Hand-over note after the visit to a boiler maintenance contractor

The customer cleans and inspects power station boilers during outages. Today people on scaffolding wash ash and slag off the furnace water walls, look for damage and gauge the tubes. They want a tethered wall climbing robot that washes, films and measures tube thickness. We expect to build 30 a year.

The wall is vertical and up to 35 m high, of bare steel tubes, 60 mm in diameter at a pitch of 76 mm. It is cold, wet and gritty, with steps and weld beads of 5 mm.

What they need:
- Climb at 10 m/min with 40 kg of payload on the frame, through an eight-hour shift, and turn on the wall to change lanes.
- Stay on the wall when power fails. Two people put it on and take it off, also without power. Freeing it from the wall takes no hand force above 150 N.
- 45 kg at most without payload.
- Pass endways and complete through a 450 x 600 mm furnace door. At most 1 m long, because the landing inside is short.
- Wash a lane at least 700 mm wide. Their pump gives 40 l/min at 150 bar, and the hose coupling takes a G1/4 nipple.
- Live pictures ahead and behind. Every thickness reading needs its place on the wall, so that a welder can find the tube again.
- Sealed to IP67.

Our ground unit supplies 48 V and 950 W. Its tether also carries Ethernet, two stop loops and a permit line for the pump. The site's safety rope hooks into M12 eyes.

Unit cost should stay under 30,000 euros, for a selling price of about 80,000.

We have the usual machine-builder's workshop for cutting, machining, sheet work, welding and assembly. Outside firms supply castings, plastic and rubber mouldings, printed parts, springs, heat treatment, grinding, plating and circuit boards.

---

**What the wall asks for**

The mass limit and the payload make 85 kg. My parts add up to about 51 kg (drums 9, magnet carriers with drives 21, frame and box with all that is fixed to them 18, the rest 3), so I size for 91 kg, or 893 N. On drums of 150 mm, climbing takes 893 N x 0.075 m = 67 N m. The robot must hold this weight by friction on wet tubes, without power.

**Holding on: permanent magnets inside the drums**

Electromagnets let go when the supply fails. A full ring of magnets turning with each drum would hold, but my two rows cover 72 degrees and weigh 6 x 208 g = 1.25 kg a drum. A full ring needs five times that, 25 kg for four drums, and could not be switched off.

So the magnets stand still and face the wall while a thin drum turns round them. Each drum has six neodymium tiles, 15 mm thick, on a mild steel yoke. The rows have opposite poles outward, and the yoke closes the field between them. From magnet to tread surface there are 0.8 mm of air, 2 mm of shell and 2.5 mm of rubber, 5.3 mm in all. The shell is turned from 7075 aluminium because steel would short the field.

I estimate 1,000 N of pull a drum. At a friction of 0.6, four drums hold 2,400 N, 2.7 times the weight; at 0.4, 1.8 times.

**Four short drums, all driven**

Two full-width drums could not steer by speed. With four drums but only two driven, a friction of 0.4 gives 2 x 400 = 800 N of traction, less than the weight. Four driven drums give 1,600 N, and steer by running left and right at different speeds.

Wheelbase is 210 mm and track 546 mm. If the whole weight acts 250 mm off the wall, it peels at the upper pair with 893 x 250 / 210 = 1,063 N, against 2,000 N of pull. On a 5 mm bead that pair must still keep more than 1,063 N; its pull there has to be worked out, and thicker tiles fitted if it falls short.

**Drive inside the drum**

A chain drive outside would need its own sealing against grit. A 48 V, 200 W motor with a 126:1 planetary gearbox, brake and encoder is 138 mm long and fits between cheeks 143 mm apart.

- Torque: 0.64 N m x 126 x 0.7 = 56 N m; I rate it at 50. The tread skids at 1,000 x 0.6 x 0.075 = 45 N m, so the drive can use all the grip of an evenly loaded drum.
- A 5 mm step: 1,000 N x 27 mm + 223 N x 70 mm = 43 N m, before the other pair's push. A lower drum, pressed on by half the peeling force, needs 57 N m, within the drive's 75 N m peak.
- Speed: 3,000 / 126 = 23.8 rpm, or 11.2 m/min.
- Brake: 0.5 N m x 126 = 63 N m a drum, before losses.

Two 40 x 52 x 7 bearings between carrier and caps share the magnets' pull, 500 N each, where this size carries over 3 kN at rest. The gearbox shaft therefore carries torque only. The coupling on the inner cap has a stub that runs in the inner frame. Seal tracks on coupling and axle are 420 stainless steel, induction-hardened and ground.

**Getting it off the wall**

Nobody pulls 4,000 N off by hand. Jacking screws would have to push off 1,000 N at each drum. Instead each magnet carrier hangs on a hollow axle in a bronze bush and swings 90 degrees, toward the robot's middle. Motors for this would mean four more geared drives, which the cost aim rules out for a job done twice a shift. A 600 mm breaker bar fits squares in the index plate.

I estimate 20 N m for the swing. Without power the tread must skid too: (20 + 45) / 0.6 = 108 N at the hand.

With one drum left, the grip at a friction of 0.4 is 400 N, less than the robot's own 51 x 9.81 = 500 N, so it can drop on the two people freeing it. So a lever hoist for 250 kg with a load brake goes with each robot, and a rope grab to fit the site's rope. The safety rope is made fast above and stays hooked into one eye. The hoist hangs from the grab, pulls at the other eye, 30 mm wide inside, where its hook goes in beside the tether's grip, and carries the robot's weight while magnets are swung off or on; then it comes off. I choose one that needs at most 250 N at its lever for 250 kg, so the 893 N of robot and payload take 91 N.

A sprung pin locks each carrier at a radius of 76 mm. The drive's 75 N m peak puts 75 / 0.076 = 990 N on its 10 mm tip, 13 MPa in shear. A cam lever draws the pin 7 mm. A sensor sees the lever's head only when the pin is within 1.6 mm of home, and the robot travels only when all four report.

**Frame and box**

End plates (15 mm), inner frames (12 mm) and two 15 x 40 beams are 6061 aluminium, bolted with M5. With the whole payload on the middle of the front beam and no help from the inner frames, the section through the screw holes 18 mm from the middle sees 73.5 N m / 1,294 mm³ = 57 MPa, well below the alloy's yield of about 240 MPa.

At 30 a year no casting die pays. Plates are laser-cut and finished on the mill; beams are sawn and milled; round parts are turned. The control box is milled from one block, so there are no weld seams to leak, and its lid closes on a cord seal.

**Washing**

Four 1.1 mm flat jets pass 33 l/min at 150 bar, with a discharge coefficient of 0.84. Their thrust is 0.55 kg/s x 173 m/s = 95 N, small against the magnets. Aimed 40 degrees off the wall's normal, each 80-degree fan is 224 mm wide at the wall; at a pitch of 195 mm they overlap.

The pipe is 304 tube, 20 x 3, with welded stems. Under the G3/8 thread 1.67 mm of wall is left: 15 x 16.7 / (2 x 1.67) = 75 MPa. Two hand-set clamps hold the aim.

**Gauging without tearing off the probe**

A piezo probe needs a couplant film on rough tubes. An electromagnetic acoustic probe doesn't, but must sit close to the steel. It is clamped flush in a hard-anodised shoe with 12 mm of spring float. Ramps 7 mm high on all four sides lift it over 5 mm beads. A stepper with a self-locking Tr8 x 2 screw raises it, so the lift needs no brake.

If the shoe snags, a rocker held by two ball plungers gives way at about 6 N m, roughly 100 N at the shoe, and a sensor stops the drums.

**Knowing where it is**

Drum encoders alone lose count when treads skid. Two laser range finders at right angles, good for 40 m, measure to the side wall and, with the robot's rear upward, to the boiler's roof. A geared motor pans them 90 degrees each way to keep them level. Cameras and lamps sit at front and rear.

**Cables and stop circuit**

Each drum has one hybrid cable, plugged into the hollow axle and led through open clips to a keyed socket under the box. These cables come with both plugs fitted, and a drum comes off without opening the box. Two stop loops each feed one channel of the drives' safe torque off and a relay that cuts brakes, lift, mast and pump permit.

**Assembly and service**

The carrier is built first, slid off-centre into the rubber-covered shell and closed by the caps. Drums slide into the inner frames, then the end plates go over the axles. Probe module, mast, cameras and lamps follow, then the wired box, and the pressure-tested spray bar last.

**Check against the brief**

- 10 m/min with 40 kg: met by calculation for robot and payload alone; climbing takes 67 of 200 N m rated. Hose and tether, up to 35 m hanging from the robot, aren't in this yet: their weight must be added to drive, grip and peeling before release. At a friction of 0.4 the grip leaves 707 N for them. Heat in the sealed drums over a whole shift is to be tested.
- Turning and 5 mm steps: to be tested. Pull drops while a pair rides on a bead.
- Holding without power: to be tested. The pull is only calculated, and must be measured on a tube panel before release. The robot always works on the safety rope, and climbs with its rear upward.
- Hand force 150 N: estimated at 108 N on the breaker bar and 91 N on the hoist's lever, to be tested.
- 45 kg: missed, at about 51 kg. Magnets, yokes and drives are the price of the grip. Before release at least 6 kg must come off, first from frame and control box, then from drums and gearboxes, with their strength worked out anew; lighter gearboxes may cost more. The model doesn't have these changes yet: it still shows the robot at about 51 kg.
- Door 450 x 600: met, 349 x 541 mm with the nozzles pointing straight ahead.
- 1 m long: met, 879 mm over mast and axle plug, lock levers closed.
- 700 mm lane: met at the 40-degree aim, about 810 mm. Aimed straight at the wall, the fans leave gaps. Whether the jets loosen slag is to be tested.
- 40 l/min at 150 bar, G1/4 nipple: met, 33 l/min.
- Pictures ahead and behind: met, two cameras.
- Tube thickness: to be tested. The probe's flat face stands 2.5 mm off a 60 mm tube at its edges, so its coil must be chosen for that gap.
- Place of readings, 35 m wall: range met at 40 m; accuracy to be tested. Beyond 90 degrees of turn the mast can't stay level.
- IP67: to be tested.
- 48 V, 950 W: to be tested. By calculation it is enough up to a friction of 0.6; with more grip the controller limits the drives' current, so that the drums together give at most 180 N m at full speed. All drums at that skid limit take 180 N m x 2.22 rad/s / (0.7 x 0.8) = 714 W, and the 24 V converters about 180 W, which leaves some 55 W for the loss in the tether. At 20 A that allows 0.14 ohm there and back; if the tether has more, the current limit must come down. The ground unit must absorb what the drums return on the way down.
- Tether functions and M12 eyes: met. One socket takes power, Ethernet, both stop loops and the permit line; each eye is rated at 340 kg, for 91 kg plus hose and tether at rest. The jerk of a fall into a slack rope has still to be worked out.
- Unit cost: not costed; parts and hours must be added up against the 30,000 euros before release. Hand-swung magnets, bought drives and pieces without casting dies serve it.

One more trade-off: the probe doesn't give way sideways, so it must be lifted before every turn. The controller must refuse to turn until the upper limit switch reports it up.

design.py (build123d, millimetres) builds the pieces and their assembly, and ends with product, the parts list, where each made piece names the folder of its shop programs. Its other words: bodies: what moves as one, the first standing still; joins: how the copies of a body hold; joints: a tree, each at 0 in the pose drawn; stops: copies that meet at the end of a range; couples: gears, screws, belts and cables; followers: pushed along until they touch; rolls: how it runs on the floor; springs: their two ends; cables: drawn only; order: each copy with the way it comes from, and how far; show: about six seconds of the product at work; along: threaded on before the wire is fixed; carries: the load of its use; yearly: how many are made in a year; spec: the ratings, loads, sizes and flows of such a product; drives: what moves each axis; tools: tool points with their payload. Part 1 of 4:

FILE: design.py
"""Boiler water wall climbing robot: four magnetic drums in an open frame, with spray bar, thickness probe and locating mast.

X runs along the drums, the spray bar is at -Y, and the wall is the plane z = 0.
"""

import math
from collections import defaultdict

from build123d import *


X, Y, Z = Vector(1, 0, 0), Vector(0, 1, 0), Vector(0, 0, 1)
BOTH = (-1, 1)
UP, DOWN = (Align.CENTER, Align.CENTER, Align.MIN), (Align.CENTER, Align.CENTER, Align.MAX)
LEAD_IN = 0.5  # chamfer on seats and shaft ends
SLIP = 0.05  # comes off a shaft that slides or centres in a bore
CLOSE = 0.02  # comes off a gearbox's boss, and twice off the coupling's pilot: the two line its shaft up with the drum
N7 = 0.025  # a housing that turns under its load is this much smaller than its bearing
SEAL_CONE, RUN_OUT_W, RUN_OUT_DEPTH = 25, 1.1, 0.2  # the angle that leads a lip seal onto its track (DIN 3760), and the groove that ends a ground face
SENSOR_L, SENSOR_GAP, SENSOR_PITCH = 15, 0.5, 0.5  # inductive M5 sensors: sure to see a flat steel face up to 0.85, and sure not to from 2.1

# Threads by their size: pitch, tap drill, clearance hole (ISO 273) and counterbore
PITCH = {2.5: 0.45, 3: 0.5, 4: 0.7, 5: 0.8, 6: 1, 12: 1.75}
TAP_DRILL = {2.5: 2.05, 3: 2.5, 4: 3.3, 5: 4.2, 6: 5, 12: 10.2}
CLEAR = {2.5: 2.9, 3: 3.4, 4: 4.5, 5: 5.5, 6: 6.6}
COUNTERBORE = {3: 6.5, 4: 8, 5: 9.5, 6: 11}
FINE = {8: 1, 12: 1.5, 16: 1.5, 20: 1.5}  # pitch of the threads of glands, sockets and plugs
G14, G38, G_PITCH = 13.157, 16.662, 1.337  # ISO 228 G1/4 and G3/8

# Frame
DECK = 196  # top of beams and end plates
AXLE_Y, AXLE_Z = 105, 75
BEAM_Y, BEAM_T, BEAM_H = 156, 15, 40  # inner face, thickness, height
PLATE_X, PLATE_T = 393, 15  # end plates: inner face, thickness
PLATE_L, PLATE_LOW, PLATE_R = 346, 32, 70
WINDOW_W, WINDOW_Z = 152, (46, 160)
CABLE_SLOT_W, CABLE_SLOT_Z = 28, (112, 178)
LOCK_SLOT_W, LOCK_SLOT_Z = 24, (84, 164)
ROWS = (176, 190)  # heights of the frame's screws
BEAM_END_ROWS = (165, 183)
SPARE_HOLES = [(100, 186), (208, 186), (208, 168), (243, 181), (243, 165)]  # M5, for other modules
ANGLE_LEG, ANGLE_T, ANGLE_H, ANGLE_HOLES = 43, 10, 26, (17, 35)
INNER_X, INNER_T, INNER_TOP, INNER_LOW, INNER_BOSS = 146, 12, 188, 150, 30  # inner frames
INNER_CABLE_HOLE, INNER_CABLE_Y, INNER_CABLE_Z = 25, 110, 168  # passes a plug beside a cable
TIE_W, TIE_H, TIE_T, TIE_HOLE_X, TIE_ROWS = 56, 45, 10, 18, (158, 170)
STRIP_X, STRIP_W, STRIP_T, STRIP_TOP, STRIP_FOOT, STRIP_HOLE_X, STRIP_HOLE_Z = 289, 40, 6, 184, 10, 11, 190.5
CLIP_Y = 125  # where the cables cross under the strips
FENDER_X, FENDER_L, FENDER_Y, FENDER_T, FENDER_HOLE_X, FENDER_HOLE_Y = (152, 348), 76, (158, 194), 14, 17, 164
HANDLE_Y, HANDLE_H, HANDLE_W, HANDLE_T, HANDLE_BEND = 58, 48, 20, 13, 16
FOOT_W, FOOT_H, FOOT_D, FOOT_TONGUE, FOOT_DROP, FOOT_ROWS, FOOT_SINK = 24, 24, 32, 8, 36, (171, 186), 14
EYE_X = 45  # eyes for the safety rope and the tether's grip

# Drums; a station (_AT) is a distance from the robot's middle plane
DRUM_D, DRUM_IN, DRUM_OUT, TREAD_T, TREAD_EDGE = 150, 170, 376, 2.5, 1.5
SEAM_IN, SEAM_W, SEAM_DEPTH = 13, 0.8, 0.5  # the tread's seam near each end
SHELL_T, MOUTH_T, LAND_T = 2, 2.5, 3.1  # the shell's wall over the magnets, at the screws and on the O-rings
LAND_Z, LAND_LEAD_L, LAND_RAMP_L = (12, 17), 2.5, 4  # the O-ring's land, from the shell's end, and the ramps before and behind it
CAP_D, CAP_LIP, CAP_T, CAP_RIM, CAP_WEB = 146, 2, 17, 20, 3
CAP_POCKET_R, CAP_SPOKE = (40, 65), 12
CAP_PCD, HUB_D, CAP_RING_D, CAP_RING_STEP = 66, 80, 130, 0.5
RIM_SCREW_Z, TREAD_HOLE, DRUM_ANGLE = 9, 10, 63  # the drums stand turned by this angle
CORD, GROOVE_W, GROOVE_H = 2, 2.65, 1.55  # O-ring cord and its groove
CAP_STEP_Z, CAP_GROOVE_Z, PILOT_GROOVE_Z, PILOT_L = 11.5, 14.5, 2, 9.3
DRUM_BEARING = (40, 52, 7)  # 6808-2RS; the lip seal has the same sizes
STUB_BEARING, STUB_SEAL = (25, 37, 7), (25, 32, 4)  # 6805-2RS and the lip seal in front of it
STUB_END_D, STUB_PAST, STUB_SHIELD_D = 22.5, 2.5, 38  # the stub's cone stands out behind the bearing; its shoulder shields the seal
CAP_LAND_D, SEAL_DEPTH, SHOULDER_D, SHOULDER_T = 48, 7.5, 42, 2
BEARING_FLOAT, STUB_FLOAT = 0.4, 1.5  # end play between drum and carrier, and at the stub, which takes no side force
COUPLING_T, COUPLING_HUB_D, COUPLING_HUB_L, END_CAP = 5, 26, 23, (20, 4)
SEAL_COVER_T, COVER_D, COVER_T, COVER_PCD = 4, 58, 5, 48
GRIT_GAP, COVER_ROOM = 0.4, 3.5

# Magnet carrier
CHEEK_T, CHEEK_HUB_R, CHEEK_BORE, CHEEK_SLOT = 10, 38, 28, 10
YOKE_T, YOKE_ARC, YOKE_HOLE, YOKE_PIN_AT, YOKE_PIN = 16, 76, (9, -46.5), (22, -44.5), (5, 20)
TILE_T, TILE_ARC, TILE_ROW, TILES, GLUE, MAGNET_GAP = 15, 36, 20, 3, 0.1, 0.8  # about 1000 N a drum on 60 mm tubes at a pitch of 76
YOKE_RIB = (3.6, 2)  # between the two rows of tiles
TIE_ROD_D, TIE_ROD_AT = 12, (36, 30)
AXLE_FLANGE_D, AXLE_FLANGE_T, AXLE_PCD, AXLE_PILOT, AXLE_BORE, AXLE_BORE_AT = 70, 5, 56, (36, 3), 22, 385
AXLE_SEAT_D, JOURNAL_D, AXLE_END_AT = 36.5, 28, 407
AXLE_DOWEL, AXLE_FLATS = (6, 14), (14.5, 15.5)  # the dowel and the deeper flat lie on the magnets' side; flats from the axis
AXLE_WAY = 14.5  # bore behind the drum's connector
ELBOW_D, ELBOW_Z, ELBOW_L, ELBOW_ANGLE = 12, 7, 24, 45  # the angled plug on it leans toward the robot's middle
CIRCLIP_T, CIRCLIP_B, CIRCLIP_LUG, CIRCLIP_GROOVE = 1.5, 3.2, 4.7, (26.6, 1.6)  # DIN 471 28 x 1.5

# Drum drive
RATIO = 126
GEAR_D, GEAR_L, GEAR_PCD, GEAR_BOSS, GEAR_SHAFT = 62, 72, 52, (40, 3), (14, 39)
KEY_W, KEY_L, KEY_SUNK, KEYWAY_R, KEY_Z = 5, 28, 3, 9.3, -22  # DIN 6885 for a 14 mm shaft
MOTOR_D, MOTOR_L, MOTOR_SHAFT, BRAKE_D, BRAKE_L, ENCODER_D, ENCODER_L = 60, 38, 6, 46, 20, 30, 8
DRIVE_RATED, DRIVE_PEAK = 50, 75  # N m; the motor's 0.64 N m gives 56 at an efficiency of 0.7
TERMINAL_R, TERMINAL_ANGLE, TERMINAL_Z, TERMINAL_W, TERMINAL_L = 41, 70, 82, 16, 18  # one keyed M12 socket for motor, brake and encoder
DRIVE_PLUG_D, DRIVE_LEAD_D, DRIVE_LEAD_ANGLE = 14, 6, 35  # the lead lies on a tie rod, at this angle
CABLE_TIE_Z, CABLE_TIE_W, CABLE_TIE_T, CABLE_TIE_HEAD = 55, 3.6, 1.2, (4.6, 6.4, 6.2)

# Magnet swivel and its lock
SWIVEL = 90
BUSH_D, BUSH_L, BUSH_FLANGE_D, BUSH_FLANGE_T, BUSH_PCD = 38, 3, 68, 6, 56
INDEX_T, INDEX_HUB_R, INDEX_R, INDEX_RIM, INDEX_ARM, END_PLAY = 6, 42, 84, 16, 8, 0.2
FAN_R, FAN_END, FAN_HOLES = 61, 245, [(54, 150, 7), (49, 177, 8)]  # the index plate's fan behind the window; its holes by radius, angle and size
SQUARE, SQUARE_R, SQUARE_ANGLES = 12.9, 49, (204, 230)  # for a 1/2 inch square drive (ISO 1174)
STOP_PIN_D, STOP_PIN_L, STOP_PIN_SUNK, STOP_SLOT_W, STOP_ANGLE, STOP_SHORT = 8, 20, 8, 8.3, -60, 0.2
LOCK_Y, LOCK_Z, LOCK_LIFT, LOCK_TRAVEL, LOCK_SWING = 148, 138, 7, 8, 90  # the cam lifts the pin by 7, over a crest of 7.4
LOCK_TIP_D, LOCK_TIP_L, LOCK_PIN_D, LOCK_PIN_L, LOCK_TAIL_D, LOCK_SPRING_L, LOCK_PLAY = 10, 7, 13, 16, 8, 17, 0.08
LOCK_POINT, LOCK_DRAIN_D, LOCK_DRAIN_Z = (8, 2.5), 4, -8.5
LOCK_SENSOR_Y, LOCK_SENSOR_ROOM, LOCK_FLAG_L, LOCK_FLAG_T = 127.5, (8, 8), 8, 2
LOCK_NOSE_L, LOCK_FLANGE_T, LOCK_FLANGE_H, LOCK_BODY_H, LOCK_CHEEK_H, LOCK_HOLE = 20.5, 5, 40, 9, 4, (18.5, 13)
LOCK_HEAD_BACK, LOCK_HEAD_W, LOCK_HEAD_T, LOCK_CAM_R, LOCK_WINDOW = 16, 16, 12, 3, 13
LEVER_D, LEVER_L, LEVER_SEAT, CROSS_PIN_D = 6, 41, 8.5, 3

# Control box
BOX_Z, BOX_H, BOX_WALL, BOX_R, BOX_RIM_T, BOX_OVERHANG = 192, 72, 4, 13, 7, 11
LID_L, LID_W, LID_T, LID_R, NOTCH_W, NOTCH_D = 458, 262, 4, 20, 100, 28
LID_PITCH_X, LID_PITCH_Y, LID_EDGE = 77, 82, 5.5
RIB_X, RIB_W, RIB_D, DEEP_R = 157, 12, 10, 8.5
PORT_Z = 226
FRONT_PORTS = {"blank": (-188, 20), "service": (-118, 16), "vent": (125, 8), "pendant": (188, 20)}  # x and thread
SIDE_PORTS = [(30, 12), (59, 8)]  # y and thread
TETHER_X, BUTTON_X = -130, 120  # tether and stop button, on the rear wall
BUTTON_D, BUTTON_TRAVEL, BUTTON_OUT, BUTTON_IN = 30, 4, 8, 22
BOX_FOOT_X, BOX_FOOT_W, BOX_FOOT_Y, BOX_FOOT_HOLES, BOX_SCREW_Y = 130, 56, (86, 144), (8, 93), 137

# Inside and under the box
PAD_W, PAD_TOP, FOOT_PAD_TOP = 10, 10, 13
SOCKET_Y, DRUM_SOCKET_X, LAMP_SOCKET_X, LOCK_SOCKET = 70, 97, 124, (82, 97)
MODULE_SOCKETS = {  # x, row, thread, and a key that takes no other kind of lead
    "mast": (-70, -1, 12, "Y-coded"), "range": (-45, -1, 12, "D-coded"), "front camera": (45, -1, 12, "X-coded"), "lift": (70, -1, 12, "T-coded"),
    "rear camera": (-45, 1, 12, "X-coded"), "low limit": (-22, 1, 8, "Four-pin"), "probe": (0, 1, 12, "Coaxial"), "high limit": (47, 1, 8, "Five-pin"), "snag": (70, 1, 12, "B-coded")}
FLUSH_OUT, FLUSH_MOUTH = 0.8, 6.5  # the sockets in the front wall, whose mouths take a screw cap
SOCKET_OUT, SOCKET_IN, PLUG_L = 9, 10, 36
PANEL_NUTS = {8: (11, 2.5), 12: (15, 2.8), 16: (19, 2.8), 20: (24, 3)}  # across flats and thickness, by thread
SERVO_AT, SERVO_SIZE, SERVO_HOLE = (174, 34), (52, 62, 20), (17.5, 25)
BOARD_L, BOARD_W, BOARD_T, STANDOFF_L, STANDOFF_X, STANDOFF_Y = 260, 104, 1.6, 20, (-125, -88, 0, 88, 125), 47
SWITCH_X, GAUGE_X, UNIT_SIZE = -47, 47, (70, 104, 14)
BOARD_PLUGS = {  # each lead's connector on the main board
    "supply": (-66, 42), "stop": (-45, 44), "button": (-28, 44), "switch": (-12, 44), "gauge": (20, 44), "low limit": (36, 44), "high limit": (53, 44), "snag": (70, 44),
    "mast": (-66, -44), "range": (-36, -44), "lift": (52, -44), "pendant": (74, -44),
    **{(name, s, e): (x * s, y * e) for name, x, y in (("power", 122, 11), ("bus", 123, 29), ("lamp", 113, 44), ("lock", 100, 44)) for s in BOTH for e in BOTH}}

# Cameras and lamps
CAMERA_Y, CAMERA_W, CAMERA_H, CAMERA_D, CAMERA_RISE = 136, 80, 58, 55, 18  # back face, sizes, rise of the rear one
CAMERA_WALL, CAMERA_FLOOR, CAMERA_FRONT, CAMERA_GLAND_Y, CAMERA_HOLE_IN = 5, 11, 9, -8, 3.5
CAMERA_RIB, CAMERA_BLEND = (22, 6), 1.5
CAMERA_RIDGES, RIDGE_W, RIDGE_H = [(-36, 8, -10), (10, 36, -4)], 3, 1  # on top of the front one: from x, to x, y
CAMERA_COVER_T = 4
VIEW_Z, VIEW_SLOT, GLASS, BEZEL, BEZEL_HOLE_X = 16, (56, 10), (62, 14, 2), (78, 18, 1.5), 35
MODULE_HOLE = (19, 34)
CAMERA_PLATE_T, CAMERA_EAR_X, CAMERA_HOLE_X, CAMERA_HOLE_Y = 4, 57, 24, (-25, -40)
LAMP_X, LAMP_Y, LAMP_W, LAMP_H, LAMP_L = 361, 155, 28, 31, 42
LAMP_FOOT, LAMP_HOLE, LED_Z, LED_D, LED_L, LAMP_BEZEL_T, LAMP_SCREW = (15, 4), (9, -9), 17.5, 20, 26, 2, 10.5
LAMP_LEAD_Y, LEAD_ROOM, LEAD_BUSH = 36, (12, 39), (3.2, 6, 8)  # room behind the lamp: diameter and end; bush: bore, outside, length

# Probe and its lift
PROBE_Y, PROBE_D, PROBE_L, PROBE_GAP = -47, 24, 52, 1
SHOE_L, SHOE_W, SHOE_H, SHOE_R, SHOE_SLIT, SHOE_SCREW_Y, GUIDE_X = 58, 50, 25, 6, 2, 17, 21
SHOE_RAMP, SHOE_RAMP_ANGLE = 7, 30  # on all four sides, for steps and weld beads of 5 mm
SHOE_EAR_D, SHOE_EAR_H, SHOE_GUIDE = 13, 43, 25  # the ears hold the guides' bushes in bores of this length
LIFT_DOWN, LIFT_UP = 6, 34
GUIDE_D, GUIDE_L, GUIDE_SUNK, GUIDE_HEAD, GUIDE_BUSH = 6, 50, 4, (10, 4.5), (8, 25, 12, 1)  # bush: outside, length, flange, its thickness
LIFT_FOOT, LIFT_FOOT_HOLES, LIFT_FOOT_ROW, LIFT_BASE_HOLE_X = (124, 10, 20), (18, 54), 169, 9
LIFT_BASE_W, LIFT_BASE_T, LIFT_Y = 64, 8, -16.5
HOOD_T, HOOD_R, HOOD_Y, HOOD_LOW, HOOD_EAR_Y, HOOD_HOLE_Y = 1.5, 2, (-75, -14), 52, -68, (-58, -22)  # keeps the jets' splash off screw, rail and guides
COLUMN_Y, COLUMN_W, COLUMN_T, COLUMN_LOW, COLUMN_HOLE_X, BESIDE_RAIL = 14, 40, 10, 56, 16, 10
SLIDER_T, SLIDER_ARM_T, SLIDER_W, SLIDER_TOP, SLIDER_NOSE = 5, 14, 28, 104, 6  # the nose reaches so far past the rocker's pivot
STEPPER_S, STEPPER_L, STEPPER_P, STEPPER_PILOT, LEAD_D, LEAD_L, LEAD = 42.3, 34, 31, 22, 8, 100, 2  # NEMA 17
NUT_D, NUT_T, NUT_BARREL, NUT_L, NUT_PCD = 22, 3.5, 10.2, 10, 16
RAIL_L, RAIL_W, RAIL_H, RAIL_PITCH, RAIL_Z, RAIL_SINK = 85, 12, 8, 25, 103.5, 4.5  # miniature 12
CARRIAGE_L, CARRIAGE_W, CARRIAGE_H, CARRIAGE_HOLES, CARRIAGE_Z, CARRIAGE_THREAD = 34.7, 27, 13, (20, 15), 90, 3.5
CARRIAGE_CLEAR = 3  # from the rail's seat to the carriage's underside
LIMIT_IN = 8  # from the carriage's end, past its plastic cap, to the sensor
LIMIT_L, LIMIT_PROUD = 24, CARRIAGE_CLEAR - SENSOR_GAP  # the sensor's length, and its face ahead of the column

# The probe's breakaway
PIVOT_Y, PIVOT_PIN, PIVOT_BUSH, ROCK = -34, (6, 55), (8, 10, 12, 1), 25  # the shoe gives 25 mm either way; the drums stop within 15
ROCKER_W, ROCKER_Y, ROCKER_NOTCH, ROCKER_BOSS = 58, (-28, 46.5), 10, (18, 20)  # its ends, from the pivot
DETENT_T, DETENT_R, DETENT_SINK, DETENT_HOLE, DETENT_RIM, DETENT_ARC = 3, 30, 6.4, 4, 36, 64
PLUNGER_D, PLUNGER_L, PLUNGER_BALL, PLUNGER_STROKE, PLUNGER_GAP = 12, 22, 8, 2.5, 0.5
SNAG_R, SNAG_FINGER = 42, (45, 5)  # the sensor's radius; length and width of the finger that it sees

# Mast
MAST_POST_D, MAST_POST_AT, MAST_PLATE_Z, MAST_PLATE = 10, (13, 28), 280, (42, 72, 6)
PAN, PAN_MOTOR_D, PAN_MOTOR_L, PAN_PCD, PAN_BOSS, PAN_SHAFT = 90, 42, 86, 35, 25, (8, 22)
MAST_HUB_Z, MAST_HUB_W, MAST_HUB_H, MAST_HUB_HOLE, MAST_SET_Z = 290, 34, 21, 11, 6
PAN_PIN, PAN_STOP_R, PAN_LUG_SUNK = (4, 20), 28, 7  # a pin in the hub meets two in the plate
ARM_T, ARM_W, ARM_REACH, ARM_WINDOW_X, ARM_WINDOW = 5, 60, 119, -50, (30, 38)
MAST_LEAD_R, MAST_GRIP, GRIP_HOLE, LEAD_BRACKET_T, LEAD_BRACKET_W = 74, (4, 8, 5), 7.7, 4, 14  # the finders' lead hangs so far from the axis, between two grips
FINDER, FINDER_FLANGE_T, FINDER_LID_T, FINDER_HOLE = (44, 78, 33), 3, 4, (26, 24)

# Spray bar
PIPE_Y, PIPE_Z, PIPE_D, PIPE_WALL, PIPE_X = -213, 182, 20, 3, (-372, 320)
NOZZLES, NOZZLE_PITCH, AIM = 4, 195, 40
AIM_RANGE = [-200, 55]  # from the stems on the beam's top to the nozzles on the treads
STEM_D, STEM_SEAT, STEM_END, STEM_SPIGOT, WATER_BORE, G_LENGTH = 14, 8.6, 47, 10, 6, 10
HOLDER_AF, HOLDER_L, NOZZLE_L, WASHER_T = 18, 34, 23, 1.5
ORIFICE, FAN = 1.1, 80  # 33 l/min in all at 150 bar; the four fans overlap on the wall
BRACKET_X, BRACKET_W, BRACKET_T, BRACKET_HOLE_X = 243, 38, 5, 11
COLLAR_D, COLLAR_T, COLLAR_PLAY = 25, 2, 0.6  # keep the pipe in place while it is aimed
JAW_NOSE, JAW_HEEL, JAW_T, JAW_SCREW_Y, JAW_SPLIT = -13, 30, 14, 17, 2


def ring(radius, count, z=0, start=0):
    """Points evenly spaced on a circle about Z."""
    return [Vector(radius, 0, z).rotate(Axis.Z, start + 360 * k / count) for k in range(count)]


def corners(x, y, z=0):
    return [Vector(a * x, b * y, z) for a in BOTH for b in BOTH]


# Sizes that follow from those above
BEAM_OUT, BEAM_MID, BEAM_LOW = BEAM_Y + BEAM_T, BEAM_Y + BEAM_T / 2, DECK - BEAM_H
PLATE_OUT, INNER_MID = PLATE_X + PLATE_T, INNER_X + INNER_T / 2
SHELL_R, SHELL_L = DRUM_D / 2 - TREAD_T, DRUM_OUT - DRUM_IN - 2 * CAP_LIP
SHELL_BORE, MOUTH_R, LAND_R = SHELL_R - SHELL_T, SHELL_R - MOUTH_T, SHELL_R - LAND_T
YOKE_R = SHELL_BORE - MAGNET_GAP - TILE_T
YOKE_BACK = YOKE_R - YOKE_T
DRIVE_AT = DRUM_IN + CAP_T + SHOULDER_T + CHEEK_T
AXLE_AT = DRUM_OUT - CAP_T - SHOULDER_T - AXLE_FLANGE_T
YOKE_L = AXLE_AT - CHEEK_T - DRIVE_AT
INDEX_AT = PLATE_X - BUSH_FLANGE_T - END_PLAY - INDEX_T
LOCK_AT = Vector(LOCK_Y - AXLE_Y, LOCK_Z - AXLE_Z)  # from the drum's axis
LOCK_ANGLE = math.degrees(math.atan2(LOCK_AT.Y, LOCK_AT.X))
LOCK_COLLAR_Z = INDEX_AT + LEAD_IN - PLATE_OUT + LOCK_PIN_L
LEVER_Z, LOCK_CAM = LOCK_BODY_H + LOCK_HEAD_T / 2, LOCK_HEAD_T / 2 + LOCK_LIFT  # the pivot's height, and from there to the cam's nose
LOCK_SENSOR_AT = PLATE_OUT + LOCK_BODY_H - SENSOR_GAP - SENSOR_L  # its tail
STOP_AT = Vector(BUSH_PCD / 2, 0).rotate(Axis.Z, STOP_ANGLE)  # from the drum's axis
BOX_L, BOX_W = LID_L - 2 * BOX_OVERHANG, LID_W - 2 * BOX_OVERHANG
BOARD_Z = BOX_Z + PAD_TOP + STANDOFF_L
LIFT_BASE_Z = BEAM_LOW - LIFT_BASE_T
SHOE_TOP, SHOE_RAMP_L = PROBE_GAP + SHOE_EAR_H, SHOE_RAMP / math.tan(math.radians(SHOE_RAMP_ANGLE))
SLIDER_Y, SLIDER_Z = COLUMN_Y - CARRIAGE_H, SHOE_TOP - SHOE_GUIDE + GUIDE_L - GUIDE_SUNK
FLOAT = SLIDER_Z - PROBE_GAP - PROBE_L  # 5 of these 12 mm press the probe on, and 5 clear an obstacle
PIVOT_Z, DETENT_X = SLIDER_Z + SLIDER_ARM_T / 2, SLIDER_W / 2 + DETENT_T
ROCKER_X = DETENT_X + 2 * SLIP + PIVOT_BUSH[3]  # inner face of its arms
BALL_X = DETENT_X + PLUNGER_BALL / math.sqrt(2) - DETENT_SINK / 2  # in its seat
ARM_Z = MAST_HUB_Z + MAST_HUB_H
NOZZLE_X = [(k - (NOZZLES - 1) / 2) * NOZZLE_PITCH for k in range(NOZZLES)]
TIE_ROD_POINTS = [Vector(s * TIE_ROD_AT[0], TIE_ROD_AT[1]) for s in BOTH]
DOWEL_POINT = Vector(0, -AXLE_PCD / 2)
TERMINAL_POINT = Vector(TERMINAL_R, 0, TERMINAL_Z).rotate(Axis.Z, TERMINAL_ANGLE)
TIED_LEAD = Vector((TIE_ROD_D + DRIVE_LEAD_D) / 2, 0)  # from the tie rod's axis
YOKE_POINTS = [Vector(s * YOKE_HOLE[0], YOKE_HOLE[1]) for s in BOTH]
YOKE_PIN_POINTS = [Vector(s * YOKE_PIN_AT[0], YOKE_PIN_AT[1]) for s in BOTH]
LID_POINTS = ([Vector(k * LID_PITCH_X, LID_EDGE - LID_W / 2) for k in range(-2, 3)]
              + [Vector(k * LID_PITCH_X, LID_W / 2 - LID_EDGE) for k in (-2, -1, 1, 2)]
              + [Vector(0, LID_W / 2 - NOTCH_D - LID_EDGE)]
              + [Vector(s * (LID_L / 2 - LID_EDGE), k * LID_PITCH_Y) for s in BOTH for k in (-1, 0, 1)])
SERVO_POINTS = [Vector(s * SERVO_HOLE[0], s * SERVO_HOLE[1]) for s in BOTH]
STANDOFF_POINTS = [Vector(x, e * STANDOFF_Y) for x in STANDOFF_X for e in BOTH]
CAMERA_COVER_POINTS = [Vector(s * (CAMERA_W / 2 - CAMERA_HOLE_IN), 0, z) for s in BOTH for z in (CAMERA_HOLE_IN, CAMERA_H - CAMERA_HOLE_IN)]
CAMERA_FOOT_POINTS = [Vector(s * CAMERA_HOLE_X, y) for s in BOTH for y in CAMERA_HOLE_Y]
LAMP_BEZEL_POINTS = [Vector(p.X, 0, LED_Z + p.Y) for p in corners(LAMP_SCREW, LAMP_SCREW)]
RAIL_POINTS = [Vector(0, 0, (k - 1.5) * RAIL_PITCH) for k in range(4)]
CARRIAGE_POINTS = [Vector(p.X / 2, 0, p.Y / 2) for p in corners(*CARRIAGE_HOLES)]
LIFT_ENDS = (CARRIAGE_Z - CARRIAGE_L / 2 - LIFT_DOWN, CARRIAGE_Z + CARRIAGE_L / 2 + LIFT_UP)  # heights that the carriage's ends reach
HOOD_POINTS = {s: [Vector(s * LIFT_BASE_W / 2, y, LIFT_BASE_T / 2) for y in HOOD_HOLE_Y] for s in BOTH}  # in the lift base's edges
PAN_STOP_POINTS = [Vector(PAN_PIN[0], -k * PAN_STOP_R) for k in BOTH]
FINDER_PLACES = [Location(), Pos(-ARM_REACH, 0) * Rot(0, 0, 90)]  # on the arm


# ---------------------------------------------------------------- features

# Each hole and turned outline is noted as it is modelled, so that the machine programs take it from here.
FEATURES = []


def facing(point, normal):
    return Location(Plane(origin=point, z_dir=normal))


def moved(points, *by):
    return [Vector(p) + Vector(*by) for p in points]


def recess(points, normal, d, depth):
    """Round cuts from points on a face whose outward normal is given."""
    with Locations(*[facing(p, normal) for p in points]):
        Cylinder(d / 2, depth, align=DOWN, mode=Mode.SUBTRACT)


def drilled(points, normal, d, depth, kind="drill", through=True, **more):
    recess(points, normal, d, depth)
    FEATURES.extend(dict(kind=kind, at=Vector(p), normal=normal, d=d, depth=depth, through=through, **more) for p in points)


def reamed(points, normal, d, depth, through=True):
    drilled(points, normal, d, depth, "ream", through)


def tapped(points, normal, m, depth, through=False, pitch=None):
    """Thread at its major diameter; a blind one is drilled three pitches deeper."""
    core = TAP_DRILL[m] if pitch is None else round(m - pitch, 1) if m < 14 else math.floor(2 * (m - pitch)) / 2
    drilled(points, normal, m, depth, "tap", through, pitch=pitch or PITCH[m], core=core)
    if not through:
        recess(points, normal, core, depth + 3 * (pitch or PITCH[m]))


def countersunk(points, normal, m, depth):
    """For ISO 10642 heads."""
    head = 2.24 * m
    drilled(points, normal, CLEAR[m], depth, sink=head)
    with Locations(*[facing(p, normal) for p in points]):
        Cone(m / 2, head / 2, (head - m) / 2, align=DOWN, mode=Mode.SUBTRACT)


def counterbored(points, normal, m, depth, sunk):
    drilled(points, normal, CLEAR[m], depth)
    drilled(points, normal, COUNTERBORE[m], sunk, "flat", False)


def lead_in(point, normal, d):
    """Chamfer at the mouth of a seat."""
    with Locations(facing(point, normal)):
        Cone(d / 2, d / 2 + LEAD_IN, LEAD_IN, align=DOWN, mode=Mode.SUBTRACT)
    FEATURES.append(dict(kind="chamfer", at=Vector(point), normal=normal, d=d))


def seat(point, normal, d, depth):
    """A bored H7 seat with its lead-in."""
    drilled([point], normal, d, depth, "bore", False)
    lead_in(point, normal, d)


def outline(*points, plane=Plane.XY):
    """A face through (u, v) corners; (u, v, radius) rounds that corner."""
    with BuildSketch() as sketch:
        with BuildLine():
            Polyline(*[p[:2] for p in points], close=True)
        make_face()
        for u, v, *radius in points:
            if radius:
                fillet(sketch.vertices().sort_by_distance((u, v, 0))[0], radius[0])
    face = sketch.face()
    return plane * (face if face.normal_at().Z > 0 else -face)


def mirrored(*half):
    """The corners of an outline that is symmetric about its v axis."""
    return [*half, *[(-u, *rest) for u, *rest in reversed(half)]]


def turned(*points):
    """The half section of a round piece, through (diameter, z) corners; (diameter, z, size) chamfers that corner."""
    spots, section = [Vector(d / 2, z) for d, z, *_ in points], []
    for k, (spot, (_, _, *size)) in enumerate(zip(spots, points)):
        beside = (spots[k - 1], spots[(k + 1) % len(spots)])
        section += [spot + (other - spot).normalized() * size[0] for other in beside] if size else [spot]
    FEATURES.append(dict(kind="turned", section=[(p.X, p.Y) for p in section]))
    return outline(*FEATURES[-1]["section"], plane=Plane.XZ)


def cone_length(small, large):
    return (large - small) / 2 / math.tan(math.radians(SEAL_CONE))


def sector(r0, r1, start, end):
    """Part of a ring, between two angles."""
    at = lambda r, a: Vector(r, 0).rotate(Axis.Z, a)
    with BuildSketch() as sketch:
        with BuildLine():
            for r in (r0, r1):
                ThreePointArc(at(r, start), at(r, (start + end) / 2), at(r, end))
            for a in (start, end):
                Line(at(r0, a), at(r1, a))
        make_face()
    face = sketch.face()
    return face if face.normal_at().Z > 0 else -face


# ---------------------------------------------------------------- frame
# End plates, inner frames and all that belongs to a drum have Z pointing out along the drums and Y away from the wall.


def make_end_plate():
    top, low = DECK - AXLE_Z, PLATE_LOW - AXLE_Z
    with BuildPart() as plate:
        extrude(outline(*mirrored((PLATE_L / 2, low, PLATE_R), (PLATE_L / 2, top, 6))), PLATE_T)
        with BuildSketch():
            with Locations((0, sum(WINDOW_Z) / 2 - AXLE_Z)):
                RectangleRounded(WINDOW_W, WINDOW_Z[1] - WINDOW_Z[0], 7)
            for y, width, (z0, z1) in ((AXLE_Y, CABLE_SLOT_W, CABLE_SLOT_Z), (LOCK_Y, LOCK_SLOT_W, LOCK_SLOT_Z)):
                with Locations(*[(e * y, (z0 + z1) / 2 - AXLE_Z) for e in BOTH]):
                    SlotOverall(z1 - z0, width, rotation=90)
        extrude(amount=PLATE_T, mode=Mode.SUBTRACT)
        for e in BOTH:
            seat((e * AXLE_Y, 0, 0), -Z, BUSH_D, PLATE_T)
            reamed([(e * (AXLE_Y + STOP_AT.X), STOP_AT.Y)], -Z, STOP_PIN_D, STOP_PIN_SUNK + LEAD_IN, through=False)
            drilled(moved(ring(BUSH_PCD / 2, 6, start=30), e * AXLE_Y, 0), -Z, CLEAR[4], PLATE_T)
            drilled(end_plate_screws(e) + [(e * HANDLE_Y, z - AXLE_Z) for z in FOOT_ROWS], -Z, CLEAR[5], PLATE_T)
            tapped([(e * (LOCK_Y + LOCK_HOLE[0]), LOCK_AT.Y + s * LOCK_HOLE[1]) for s in BOTH], -Z, 5, PLATE_T, through=True)
            drilled([(e * LOCK_SENSOR_Y, LOCK_AT.Y)], -Z, *LOCK_SENSOR_ROOM, "flat", False)
            tapped([(e * LOCK_SENSOR_Y, LOCK_AT.Y, LOCK_SENSOR_ROOM[1])], -Z, 5, PLATE_T - LOCK_SENSOR_ROOM[1], through=True, pitch=SENSOR_PITCH)
    return plate.part


def end_plate_screws(e):
    return ([Vector(e * (BEAM_Y - u), z - AXLE_Z) for u in ANGLE_HOLES for z in ROWS]
            + [Vector(e * BEAM_MID, z - AXLE_Z) for z in BEAM_END_ROWS])


def beam_screws(stations):
    """Points on a beam's outer face."""
    return [Vector(s * x, -BEAM_T / 2, z - DECK) for s in BOTH for x in stations for z in ROWS]


ANGLE_STATIONS = [PLATE_X - u for u in ANGLE_HOLES]
TIE_STATIONS = [INNER_MID + s * TIE_HOLE_X for s in BOTH]


def make_beam(front):
    """Its origin is the middle of its top; the outer face looks to -Y."""
    face = -BEAM_T / 2
    with BuildPart() as beam:
        Box(2 * PLATE_X, BEAM_T, BEAM_H, align=DOWN)
        drilled(beam_screws(ANGLE_STATIONS + TIE_STATIONS), -Y, CLEAR[5], BEAM_T)
        for s in BOTH:
            tapped([(s * x, face, z - DECK) for x, z in SPARE_HOLES], -Y, 5, BEAM_T, through=True)
            tapped([(s * STRIP_X + k * STRIP_HOLE_X, face, STRIP_HOLE_Z - DECK) for k in BOTH], -Y, 4, BEAM_T, through=True)
            tapped([(s * PLATE_X, 0, z - DECK) for z in BEAM_END_ROWS], s * X, 5, 12)
            tapped([(s * LAMP_X + k * LAMP_HOLE[0], BEAM_MID - LAMP_Y + LAMP_HOLE[1], 0) for k in BOTH], Z, 3, 7)
            tapped([(s * CAMERA_EAR_X, 0, 0)], Z, 5, 10)
            tapped([(s * x + k * FENDER_HOLE_X, BEAM_MID - FENDER_HOLE_Y, -BEAM_H) for x in FENDER_X for k in BOTH], -Z, 4, 8)
            if front:
                tapped([(s * BRACKET_X + k * BRACKET_HOLE_X, 0, 0) for k in BOTH], Z, 5, 13)
                drilled([(s * x, face, LIFT_FOOT_ROW - DECK) for x in LIFT_FOOT_HOLES], -Y, CLEAR[5], BEAM_T)
            else:
                tapped([(s * EYE_X, face, -BEAM_H / 2)], -Y, 12, BEAM_T, through=True)
    return beam.part


def make_front_beam():
    return make_beam(front=True)


def make_rear_beam():
    return make_beam(front=False)


def make_corner_angle():
    rows = [z - DECK + ANGLE_H / 2 for z in ROWS]
    with BuildPart() as angle:
        extrude(outline((0, 0), (ANGLE_LEG, 0), (ANGLE_LEG, ANGLE_T, 1), (ANGLE_T, ANGLE_T, 5), (ANGLE_T, ANGLE_LEG, 1), (0, ANGLE_LEG)), ANGLE_H / 2, both=True)
        tapped([(u, 0, z) for u in ANGLE_HOLES for z in rows], -Y, 5, ANGLE_T, through=True)
        tapped([(0, u, z) for u in ANGLE_HOLES for z in rows], -X, 5, ANGLE_T, through=True)
    return angle.part


def make_tie_plate():
    """Joins an inner frame to a beam"""
    with BuildPart() as plate:
        with BuildSketch(Plane.XZ):
            with Locations((0, -TIE_H / 2)):
                RectangleRounded(TIE_W, TIE_H, 3)
        extrude(amount=-TIE_T)
        tapped([(s * TIE_HOLE_X, 0, z - DECK) for s in BOTH for z in ROWS], -Y, 5, TIE_T, through=True)
        countersunk([(0, 0, z - DECK) for z in TIE_ROWS], -Y, 5, TIE_T)
    return plate.part


def make_inner_frame():
    end, top, low = BEAM_Y - TIE_T, INNER_TOP - AXLE_Z, INNER_LOW - AXLE_Z
    leg = [(AXLE_Y - INNER_BOSS - 20, low, 15), (AXLE_Y - INNER_BOSS, 0), (AXLE_Y + INNER_BOSS, 0), (end, low), (end, top)]
    with BuildPart() as frame:
        with BuildSketch():
            add(outline(*mirrored(*leg)))
            with GridLocations(2 * AXLE_Y, 1, 2, 1):
                Circle(INNER_BOSS)
            with Locations((0, INNER_CABLE_Z - AXLE_Z)):
                SlotOverall(140, INNER_CABLE_HOLE - 5, mode=Mode.SUBTRACT)
                with GridLocations(2 * INNER_CABLE_Y, 1, 2, 1):
                    Circle(INNER_CABLE_HOLE / 2, mode=Mode.SUBTRACT)
            with Locations(*[(e * AXLE_Y, 54) for e in BOTH]):
                RectangleRounded(44, 36, 10, mode=Mode.SUBTRACT)
            with GridLocations(2 * AXLE_Y, 1, 2, 1):
                Circle(STUB_SEAL[1] / 2, mode=Mode.SUBTRACT)
        extrude(amount=INNER_T)
        for e in BOTH:
            seat((e * AXLE_Y, 0, 0), -Z, *STUB_BEARING[1:])
            drilled([(e * AXLE_Y, 0, STUB_BEARING[2])], -Z, STUB_SEAL[1], INNER_T - STUB_BEARING[2], "bore")
            lead_in((e * AXLE_Y, 0, INNER_T), Z, STUB_SEAL[1])
            tapped(moved(ring(COVER_PCD / 2, 4, start=45), e * AXLE_Y, 0), -Z, 4, INNER_T, through=True)
            tapped([(e * end, z - AXLE_Z, INNER_T / 2) for z in TIE_ROWS], e * X, 5, 12)
            tapped([(e * BOX_SCREW_Y, top, INNER_T / 2)], Y, 4, 9.5)
    return frame.part


CLIP_REACH = 13  # from a P-clip's cables to its screw


def make_cross_strip():
    """Its origin is the middle of its top face."""
    foot, rise = BEAM_Y - STRIP_FOOT, DECK - STRIP_TOP
    with BuildPart() as strip:
        extrude(outline(*mirrored((BEAM_Y, -STRIP_T), (BEAM_Y, rise), (foot, rise), (foot, 0)), plane=Plane.YZ), STRIP_W / 2, both=True)
        drilled(corners(*MAST_POST_AT), Z, CLEAR[5], STRIP_T)
        for e in BOTH:
            tapped([(0, e * (CLIP_Y - CLIP_REACH), 0)], Z, 5, STRIP_T, through=True)
            drilled([(s * STRIP_HOLE_X, e * BEAM_Y, STRIP_HOLE_Z - STRIP_TOP) for s in BOTH], e * Y, CLEAR[4], STRIP_FOOT)
    return strip.part


FENDER_SUNK = 4.5


def make_fender():
    """Its origin lies on its top, between the screws."""
    back, nose = FENDER_HOLE_Y - FENDER_Y[0], FENDER_HOLE_Y - FENDER_Y[1]
    with BuildPart() as fender:
        extrude(outline(*mirrored((FENDER_L / 2, nose, 8), (FENDER_L / 2, back, 2))), -FENDER_T)
        counterbored([(s * FENDER_HOLE_X, 0, -FENDER_T) for s in BOTH], -Z, 4, FENDER_T, FENDER_SUNK)
    return fender.part


def make_handle_foot():
    """Its origin lies on the end plate's top, under the handle's leg; the tongue hangs down outside."""
    outer, inner = PLATE_T / 2 + FOOT_TONGUE, PLATE_T / 2 + FOOT_TONGUE - FOOT_D
    section = [(inner, 0), (PLATE_T / 2, 0), (PLATE_T / 2, -FOOT_DROP), (outer, -FOOT_DROP), (outer, FOOT_H), (inner, FOOT_H)]
    with BuildPart() as foot:
        extrude(outline(*section, plane=Plane.ZY), FOOT_W / 2, both=True)
        counterbored([(0, 0, 0)], -Y, 6, FOOT_H, FOOT_SINK)
        drilled([(0, z - DECK, outer) for z in FOOT_ROWS], Z, CLEAR[5], FOOT_TONGUE)
        drilled([(0, FOOT_SINK / 2 + 1, outer)], Z, 8.5, outer - 2, through=False)  # drains the screw's pocket
    return foot.part


# ---------------------------------------------------------------- drums


def rim_screws(radius, z):
    """The radial screws at one end of a drum: each point with its outward normal."""
    return [(way * radius + Z * z, way) for way in (X, Y, -X, -Y)]


SHELL_SCREWS_Z = (RIM_SCREW_Z - CAP_LIP, SHELL_L - RIM_SCREW_Z + CAP_LIP)
CAP_O_RING, PILOT_O_RING = 2 * (LAND_R - GROOVE_H), DRUM_BEARING[1] - 2 * GROOVE_H  # the floors of their grooves


def make_drum_shell():
    """Non-magnetic tube under the tread. Its mouths are wider than the caps' O-rings, which so pass the screw holes untouched"""
    start, end = LAND_Z
    bore = [(2 * MOUTH_R, 0, LEAD_IN), (2 * MOUTH_R, start - LAND_LEAD_L), (2 * LAND_R, start), (2 * LAND_R, end), (2 * SHELL_BORE, end + LAND_RAMP_L)]
    with BuildPart() as shell:
        revolve(turned(*reversed(bore), (2 * SHELL_R, 0), (2 * SHELL_R, SHELL_L), *[(d, SHELL_L - z, *size) for d, z, *size in bore]))
        for z in SHELL_SCREWS_Z:
            for point, way in rim_screws(SHELL_R, z):
                countersunk([point], way, 4, MOUTH_T + 1)
    return shell.part


def make_tread():
    """Rubber of 70 Shore A, vulcanised onto the primed shell."""
    bore, outside = SHELL_R, DRUM_D / 2
    seams = [corner for z in (SEAM_IN, SHELL_L - SEAM_IN) for corner in ((outside, z - SEAM_W / 2), (outside - SEAM_DEPTH, z), (outside, z + SEAM_W / 2))]
    with BuildPart() as tread:
        revolve(outline((bore, 0), (outside, 0, TREAD_EDGE), *seams, (outside, SHELL_L, TREAD_EDGE), (bore, SHELL_L), plane=Plane.XZ))
        for z in SHELL_SCREWS_Z:
            for point, way in rim_screws(outside, z):
                recess([point], way, TREAD_HOLE, TREAD_T + 0.5)
    return tread.part


def make_drum_cap():
    """Its outer face lies on z = 0, with the seat for the seal or the coupling; the bearing goes in from the other side."""
    spigot, land, groove, bore = 2 * MOUTH_R - SLIP, 2 * LAND_R - 2 * SLIP, CAP_O_RING, DRUM_BEARING[1]
    floor, rim = CAP_T - DRUM_BEARING[2], 2 * CAP_POCKET_R[1]
    with BuildPart() as cap:
        revolve(turned((bore, 0, LEAD_IN), (CAP_RING_D, 0), (CAP_RING_D + 2 * CAP_RING_STEP, CAP_RING_STEP), (CAP_D, CAP_RING_STEP, LEAD_IN), (CAP_D, CAP_LIP),
                       (spigot, CAP_LIP), (spigot, CAP_STEP_Z), (land, CAP_STEP_Z + 1), (land, CAP_GROOVE_Z),
                       (groove, CAP_GROOVE_Z), (groove, CAP_GROOVE_Z + GROOVE_W), (land, CAP_GROOVE_Z + GROOVE_W), (land, CAP_RIM, 1), (rim, CAP_RIM), (rim, CAP_T),
                       (bore - N7, CAP_T, LEAD_IN), (bore - N7, floor), (CAP_LAND_D, floor), (CAP_LAND_D, SEAL_DEPTH), (bore, SEAL_DEPTH)))
        with BuildSketch(Plane.XY.offset(CAP_WEB)) as pockets:
            Circle(CAP_POCKET_R[1])
            Circle(CAP_POCKET_R[0], mode=Mode.SUBTRACT)
            for angle in (0, 90):
                Rectangle(CAP_D, CAP_SPOKE, rotation=angle, mode=Mode.SUBTRACT)
            fillet(pockets.vertices(), 6.5)
        extrude(amount=CAP_T, mode=Mode.SUBTRACT)
        tapped(ring(CAP_PCD / 2, 6), -Z, 5, 9.5)
        for point, way in rim_screws(MOUTH_R, RIM_SCREW_Z):
            tapped([point], way, 4, 9.5)
    return cap.part


PILOT_D = CAP_LAND_D - 2 * CLOSE
STUB_Z = (INNER_X - STUB_PAST - DRUM_IN, INNER_X + INNER_T + STUB_FLOAT - DRUM_IN)


def make_coupling(stock=0):
    """Closes the inner cap, takes the gearbox's keyed shaft, and carries the drum on its stub, which is hardened and ground for the lip seal.

    It centres in the land that is bored with the bearing's seat, so that its bore runs within the 0.08 mm of play of that shaft
    """
    plug, pilot, groove, depth = DRUM_BEARING[1] - 2 * SLIP, PILOT_D + 2 * stock, PILOT_O_RING, DRUM_BEARING[2]
    stub, neck = STUB_BEARING[0] + 2 * stock, STUB_BEARING[0] - 2 * RUN_OUT_DEPTH
    end, shoulder = STUB_Z
    with BuildPart() as coupling:
        revolve(turned((END_CAP[0], end, 0.3), (STUB_END_D, end), (stub, end + cone_length(STUB_END_D, stub)), (stub, shoulder - RUN_OUT_W), (neck, shoulder - RUN_OUT_W),
                       (neck, shoulder), (STUB_SHIELD_D, shoulder, LEAD_IN), (STUB_SHIELD_D, -COUPLING_T),
                       (HUB_D, -COUPLING_T, LEAD_IN), (HUB_D, 0), (plug, 0), (plug, PILOT_GROOVE_Z), (groove, PILOT_GROOVE_Z),
                       (groove, PILOT_GROOVE_Z + GROOVE_W), (plug, PILOT_GROOVE_Z + GROOVE_W), (plug, depth, 1), (pilot, depth), (pilot, PILOT_L, 0.3 + stock), (COUPLING_HUB_D, PILOT_L),
                       (COUPLING_HUB_D, COUPLING_HUB_L, LEAD_IN), (GEAR_SHAFT[0], COUPLING_HUB_L, LEAD_IN), (GEAR_SHAFT[0], end + END_CAP[1]), (END_CAP[0], end + END_CAP[1])))
        with BuildSketch(Plane.XY.offset(end + END_CAP[1])):
            Rectangle(KEYWAY_R, KEY_W, align=(Align.MIN, Align.CENTER))
        extrude(amount=COUPLING_HUB_L - end, mode=Mode.SUBTRACT)
        countersunk(ring(CAP_PCD / 2, 6, -COUPLING_T), -Z, 5, COUPLING_T)
    return coupling.part


def make_seal_cover():
    """Keeps grit from the lip seal by a narrow gap round the axle and its cone."""
    wide, start = DRUM_BEARING[0] + 2 * GRIT_GAP, INDEX_AT - cone_length(AXLE_SEAT_D, DRUM_BEARING[0]) - DRUM_OUT
    narrow = wide - 2 * (SEAL_COVER_T - start) * math.tan(math.radians(SEAL_CONE))
    with BuildPart() as cover:
        revolve(turned((wide, 0), (HUB_D, 0), (HUB_D, SEAL_COVER_T, LEAD_IN), (narrow, SEAL_COVER_T), (wide, start)))
        countersunk(ring(CAP_PCD / 2, 6, SEAL_COVER_T), Z, 5, SEAL_COVER_T)
    return cover.part


def make_bearing_cover():
    """Bears on the stub bearing's outer ring only; it is laid on flange sealant, over a room filled with grease."""
    relief = STUB_BEARING[1] - 4
    with BuildPart() as cover:
        revolve(turned((0, -COVER_T), (COVER_D, -COVER_T, 1), (COVER_D, 0), (relief, 0), (relief, -COVER_ROOM), (0, -COVER_ROOM)))
        drilled(ring(COVER_PCD / 2, 4, -COVER_T, 45), -Z, CLEAR[4], COVER_T)
    return cover.part


# ---------------------------------------------------------------- magnet carriers

SUNK_M5 = 5.5


def cheek_outline():
    """A hub with two ears for the tie rods, and a fan that keeps the magnets at their ends."""
    with BuildSketch() as cheek:
        Circle(CHEEK_HUB_R)
        add(sector(CHEEK_HUB_R - 5, YOKE_R + TILE_T / 3, -90 - YOKE_ARC / 2, -90 + YOKE_ARC / 2))
        for point in TIE_ROD_POINTS:
            SlotCenterPoint(point / 2, point, 18)
        fillet([v for v in cheek.vertices() if abs(Vector(v).length - CHEEK_HUB_R) < 0.01 and abs(v.Y) > 0.01], 7)
    return cheek.sketch


def make_drive_cheek():
    """The gearbox sits on z = 0; the spigot carries the inner drum bearing."""
    shoulder = -CHEEK_T - SHOULDER_T
    with BuildPart() as cheek:
        extrude(cheek_outline(), -CHEEK_T)
        Cylinder(SHOULDER_D / 2, -shoulder, align=DOWN)
        Cylinder(DRUM_BEARING[0] / 2, DRUM_BEARING[2] - shoulder, align=DOWN)
        chamfer(cheek.edges().group_by(Axis.Z)[0], 0.3)
        recess([(0, 0, 0)], Z, CHEEK_BORE, DRUM_BEARING[2] - shoulder)
        seat((0, 0, 0), Z, GEAR_BOSS[0], GEAR_BOSS[1] + LEAD_IN)
        counterbored(moved(ring(GEAR_PCD / 2, 4) + TIE_ROD_POINTS + YOKE_POINTS, 0, 0, -CHEEK_T), -Z, 5, CHEEK_T, SUNK_M5)
        drilled(moved(YOKE_PIN_POINTS, 0, 0, -CHEEK_T), -Z, YOKE_PIN[0], CHEEK_T)
    return cheek.part

def make_axle_cheek():
    """The axle's flange sits on z = 0, in the one position that its dowel allows. The drive's lead is laid in through the slot."""
    with BuildPart() as cheek:
        extrude(cheek_outline(), -CHEEK_T)
        seat((0, 0, 0), Z, AXLE_PILOT[0], CHEEK_T)
        Box(CHEEK_SLOT, CHEEK_HUB_R, CHEEK_T, align=(Align.CENTER, Align.MIN, Align.MAX), mode=Mode.SUBTRACT)
        reamed([DOWEL_POINT], Z, AXLE_DOWEL[0], CHEEK_T)
        tapped(ring(AXLE_PCD / 2, 6), Z, 5, CHEEK_T, through=True)
        counterbored(TIE_ROD_POINTS + YOKE_POINTS, Z, 5, CHEEK_T, SUNK_M5)
        drilled(YOKE_PIN_POINTS, Z, YOKE_PIN[0], CHEEK_T)
    return cheek.part


YOKE_W = 2 * YOKE_R * math.sin(math.radians(YOKE_ARC / 2))


def make_yoke():
    """Closes the field between the two rows of tiles; thickest where the flux crosses. Its pins carry the drive's reaction from cheek to cheek.

    The rows draw each other against its rib, and the cheeks hold their ends.
    """
    sunk = YOKE_PIN[1] - CHEEK_T + 1
    with BuildPart() as yoke:
        with BuildSketch():
            Circle(YOKE_R)
            with Locations((0, -YOKE_BACK)):
                Rectangle(YOKE_W, YOKE_R, align=(Align.CENTER, Align.MAX), mode=Mode.INTERSECT)
                Rectangle(YOKE_RIB[0], YOKE_T + YOKE_RIB[1], align=(Align.CENTER, Align.MAX))
        extrude(amount=YOKE_L)
        for z, way in ((0, -Z), (YOKE_L, Z)):
            tapped(moved(YOKE_POINTS, 0, 0, z), way, 5, 13)
            drilled(moved(YOKE_PIN_POINTS, 0, 0, z), way, YOKE_PIN[0], sunk, through=False)
            with Locations(*[facing(p + Z * z - way * sunk, way) for p in YOKE_PIN_POINTS]):
                Cone(0, YOKE_PIN[0] / 2, 0.3 * YOKE_PIN[0], align=DOWN, mode=Mode.SUBTRACT)  # the drill's point
    return yoke.part


def make_post(d, length):
    """A round bar, tapped M5 at both ends."""
    with BuildPart() as post:
        revolve(turned((0, 0), (d, 0, 0.3), (d, length, 0.3), (0, length)))
        tapped([(0, 0, 0)], -Z, 5, 13)
        tapped([(0, 0, length)], Z, 5, 13)
    return post.part


def make_tie_rod():
    return make_post(TIE_ROD_D, YOKE_L)


TRACK_Z = (AXLE_FLANGE_T + SHOULDER_T - BEARING_FLOAT, INDEX_AT - AXLE_AT)  # from the bearing's shoulder to the end of the seal's cone


def make_axle(stock=0):
    """Its flange sits on z = 0. Bearing and lip seal go over a cone onto the hardened and ground track.

    Two unequal flats key the index plate, a circlip takes side force, and the drum's connector seals the end.
    """
    pilot, low, journal = AXLE_PILOT[0] - SLIP, -AXLE_PILOT[1], JOURNAL_D - SLIP + 2 * stock
    track, neck = DRUM_BEARING[0] + 2 * stock, DRUM_BEARING[0] - 2 * RUN_OUT_DEPTH
    (bearing, index), end = TRACK_Z, AXLE_END_AT - AXLE_AT
    (groove, width), clip, floor = CIRCLIP_GROOVE, PLATE_X + BUSH_L - AXLE_AT, AXLE_BORE_AT - AXLE_AT
    with BuildPart() as axle:
        revolve(turned((AXLE_BORE, low, 1), (pilot, low, LEAD_IN), (pilot, 0), (AXLE_FLANGE_D, 0), (AXLE_FLANGE_D, AXLE_FLANGE_T, 0.3), (SHOULDER_D, AXLE_FLANGE_T),
                       (SHOULDER_D, bearing), (neck, bearing), (neck, bearing + RUN_OUT_W), (track, bearing + RUN_OUT_W), (track, index - cone_length(AXLE_SEAT_D, track)),
                       (AXLE_SEAT_D, index), (AXLE_SEAT_D, index + INDEX_T, LEAD_IN), (journal, index + INDEX_T), (journal, clip), (groove, clip), (groove, clip + width),
                       (journal, clip + width), (journal, end, 1 + stock), (AXLE_WAY, end), (AXLE_WAY, floor), (AXLE_BORE, floor)))
        with Locations(*[(0, s * (flat + (10 - SLIP) / 2), index) for s, flat in zip(BOTH, AXLE_FLATS)]):
            Box(AXLE_SEAT_D, 10, INDEX_T, align=UP, mode=Mode.SUBTRACT)
        drilled([DOWEL_POINT + Z * AXLE_FLANGE_T], Z, AXLE_DOWEL[0] + 0.1, AXLE_FLANGE_T)
        tapped([(0, 0, end)], Z, 16, 10, pitch=FINE[16])
        countersunk(ring(AXLE_PCD / 2, 6, AXLE_FLANGE_T), Z, 5, AXLE_FLANGE_T)
    return axle.part


def make_axle_bush():
    """Its flange sits on z = 0, inside the end plate."""
    barrel = BUSH_D - SLIP
    with BuildPart() as bush:
        revolve(turned((JOURNAL_D, -BUSH_FLANGE_T, LEAD_IN), (BUSH_FLANGE_D, -BUSH_FLANGE_T, LEAD_IN), (BUSH_FLANGE_D, 0), (barrel, 0), (barrel, BUSH_L, LEAD_IN), (JOURNAL_D, BUSH_L)))
        tapped(ring(BUSH_PCD / 2, 6, start=30), Z, 4, BUSH_FLANGE_T, through=True)
        reamed([(BUSH_PCD / 2, 0, 0)], Z, STOP_PIN_D, BUSH_FLANGE_T)
    return bush.part


def make_index_plate():
    """One hole holds the magnets toward the wall. The other holds them away, and takes only the pin's point, so that the lock reads as open.

    The slot's ends are the stops. A 600 mm breaker bar swings it through the end plate's window, by one square and then the other, while the drum's plug stays on:
    35 N at the hand with the brake lifted. Without power the tread skids at 45 N m, within the gearbox's rating, and the hand gives 110 N.
    """
    first, last = LOCK_ANGLE, LOCK_ANGLE + SWIVEL
    holes = [LOCK_AT, LOCK_AT.rotate(Axis.Z, SWIVEL)]
    with BuildPart() as plate:
        with BuildSketch():
            Circle(INDEX_HUB_R)
            add(sector(INDEX_R - INDEX_RIM, INDEX_R, first, last))
            add(sector(INDEX_HUB_R / 2, FAN_R, last, FAN_END))
            for hole in holes:
                SlotCenterPoint(hole / 2, hole, 2 * INDEX_ARM)
            Circle(INDEX_R, mode=Mode.INTERSECT)
            with BuildSketch(mode=Mode.SUBTRACT):
                Circle(AXLE_SEAT_D / 2 + 0.1)
                with Locations((0, -AXLE_FLATS[0])):
                    Rectangle(AXLE_SEAT_D + 1, sum(AXLE_FLATS), align=(Align.CENTER, Align.MIN), mode=Mode.INTERSECT)
            with Locations(*[Rot(0, 0, angle) * Pos(SQUARE_R, 0) for angle in SQUARE_ANGLES]):
                RectangleRounded(SQUARE, SQUARE, 0.5, mode=Mode.SUBTRACT)
            SlotArc(Edge.make_circle(BUSH_PCD / 2, start_angle=STOP_ANGLE + STOP_SHORT, end_angle=STOP_ANGLE + SWIVEL - STOP_SHORT), STOP_SLOT_W, mode=Mode.SUBTRACT)
        extrude(amount=INDEX_T)
        for radius, angle, d in FAN_HOLES:
            drilled(ring(radius, 1, INDEX_T, angle), Z, d, INDEX_T)
        for hole, d in zip(holes, (LOCK_TIP_D, LOCK_POINT[0])):
            reamed([hole + Z * INDEX_T], Z, d, INDEX_T)
    return plate.part
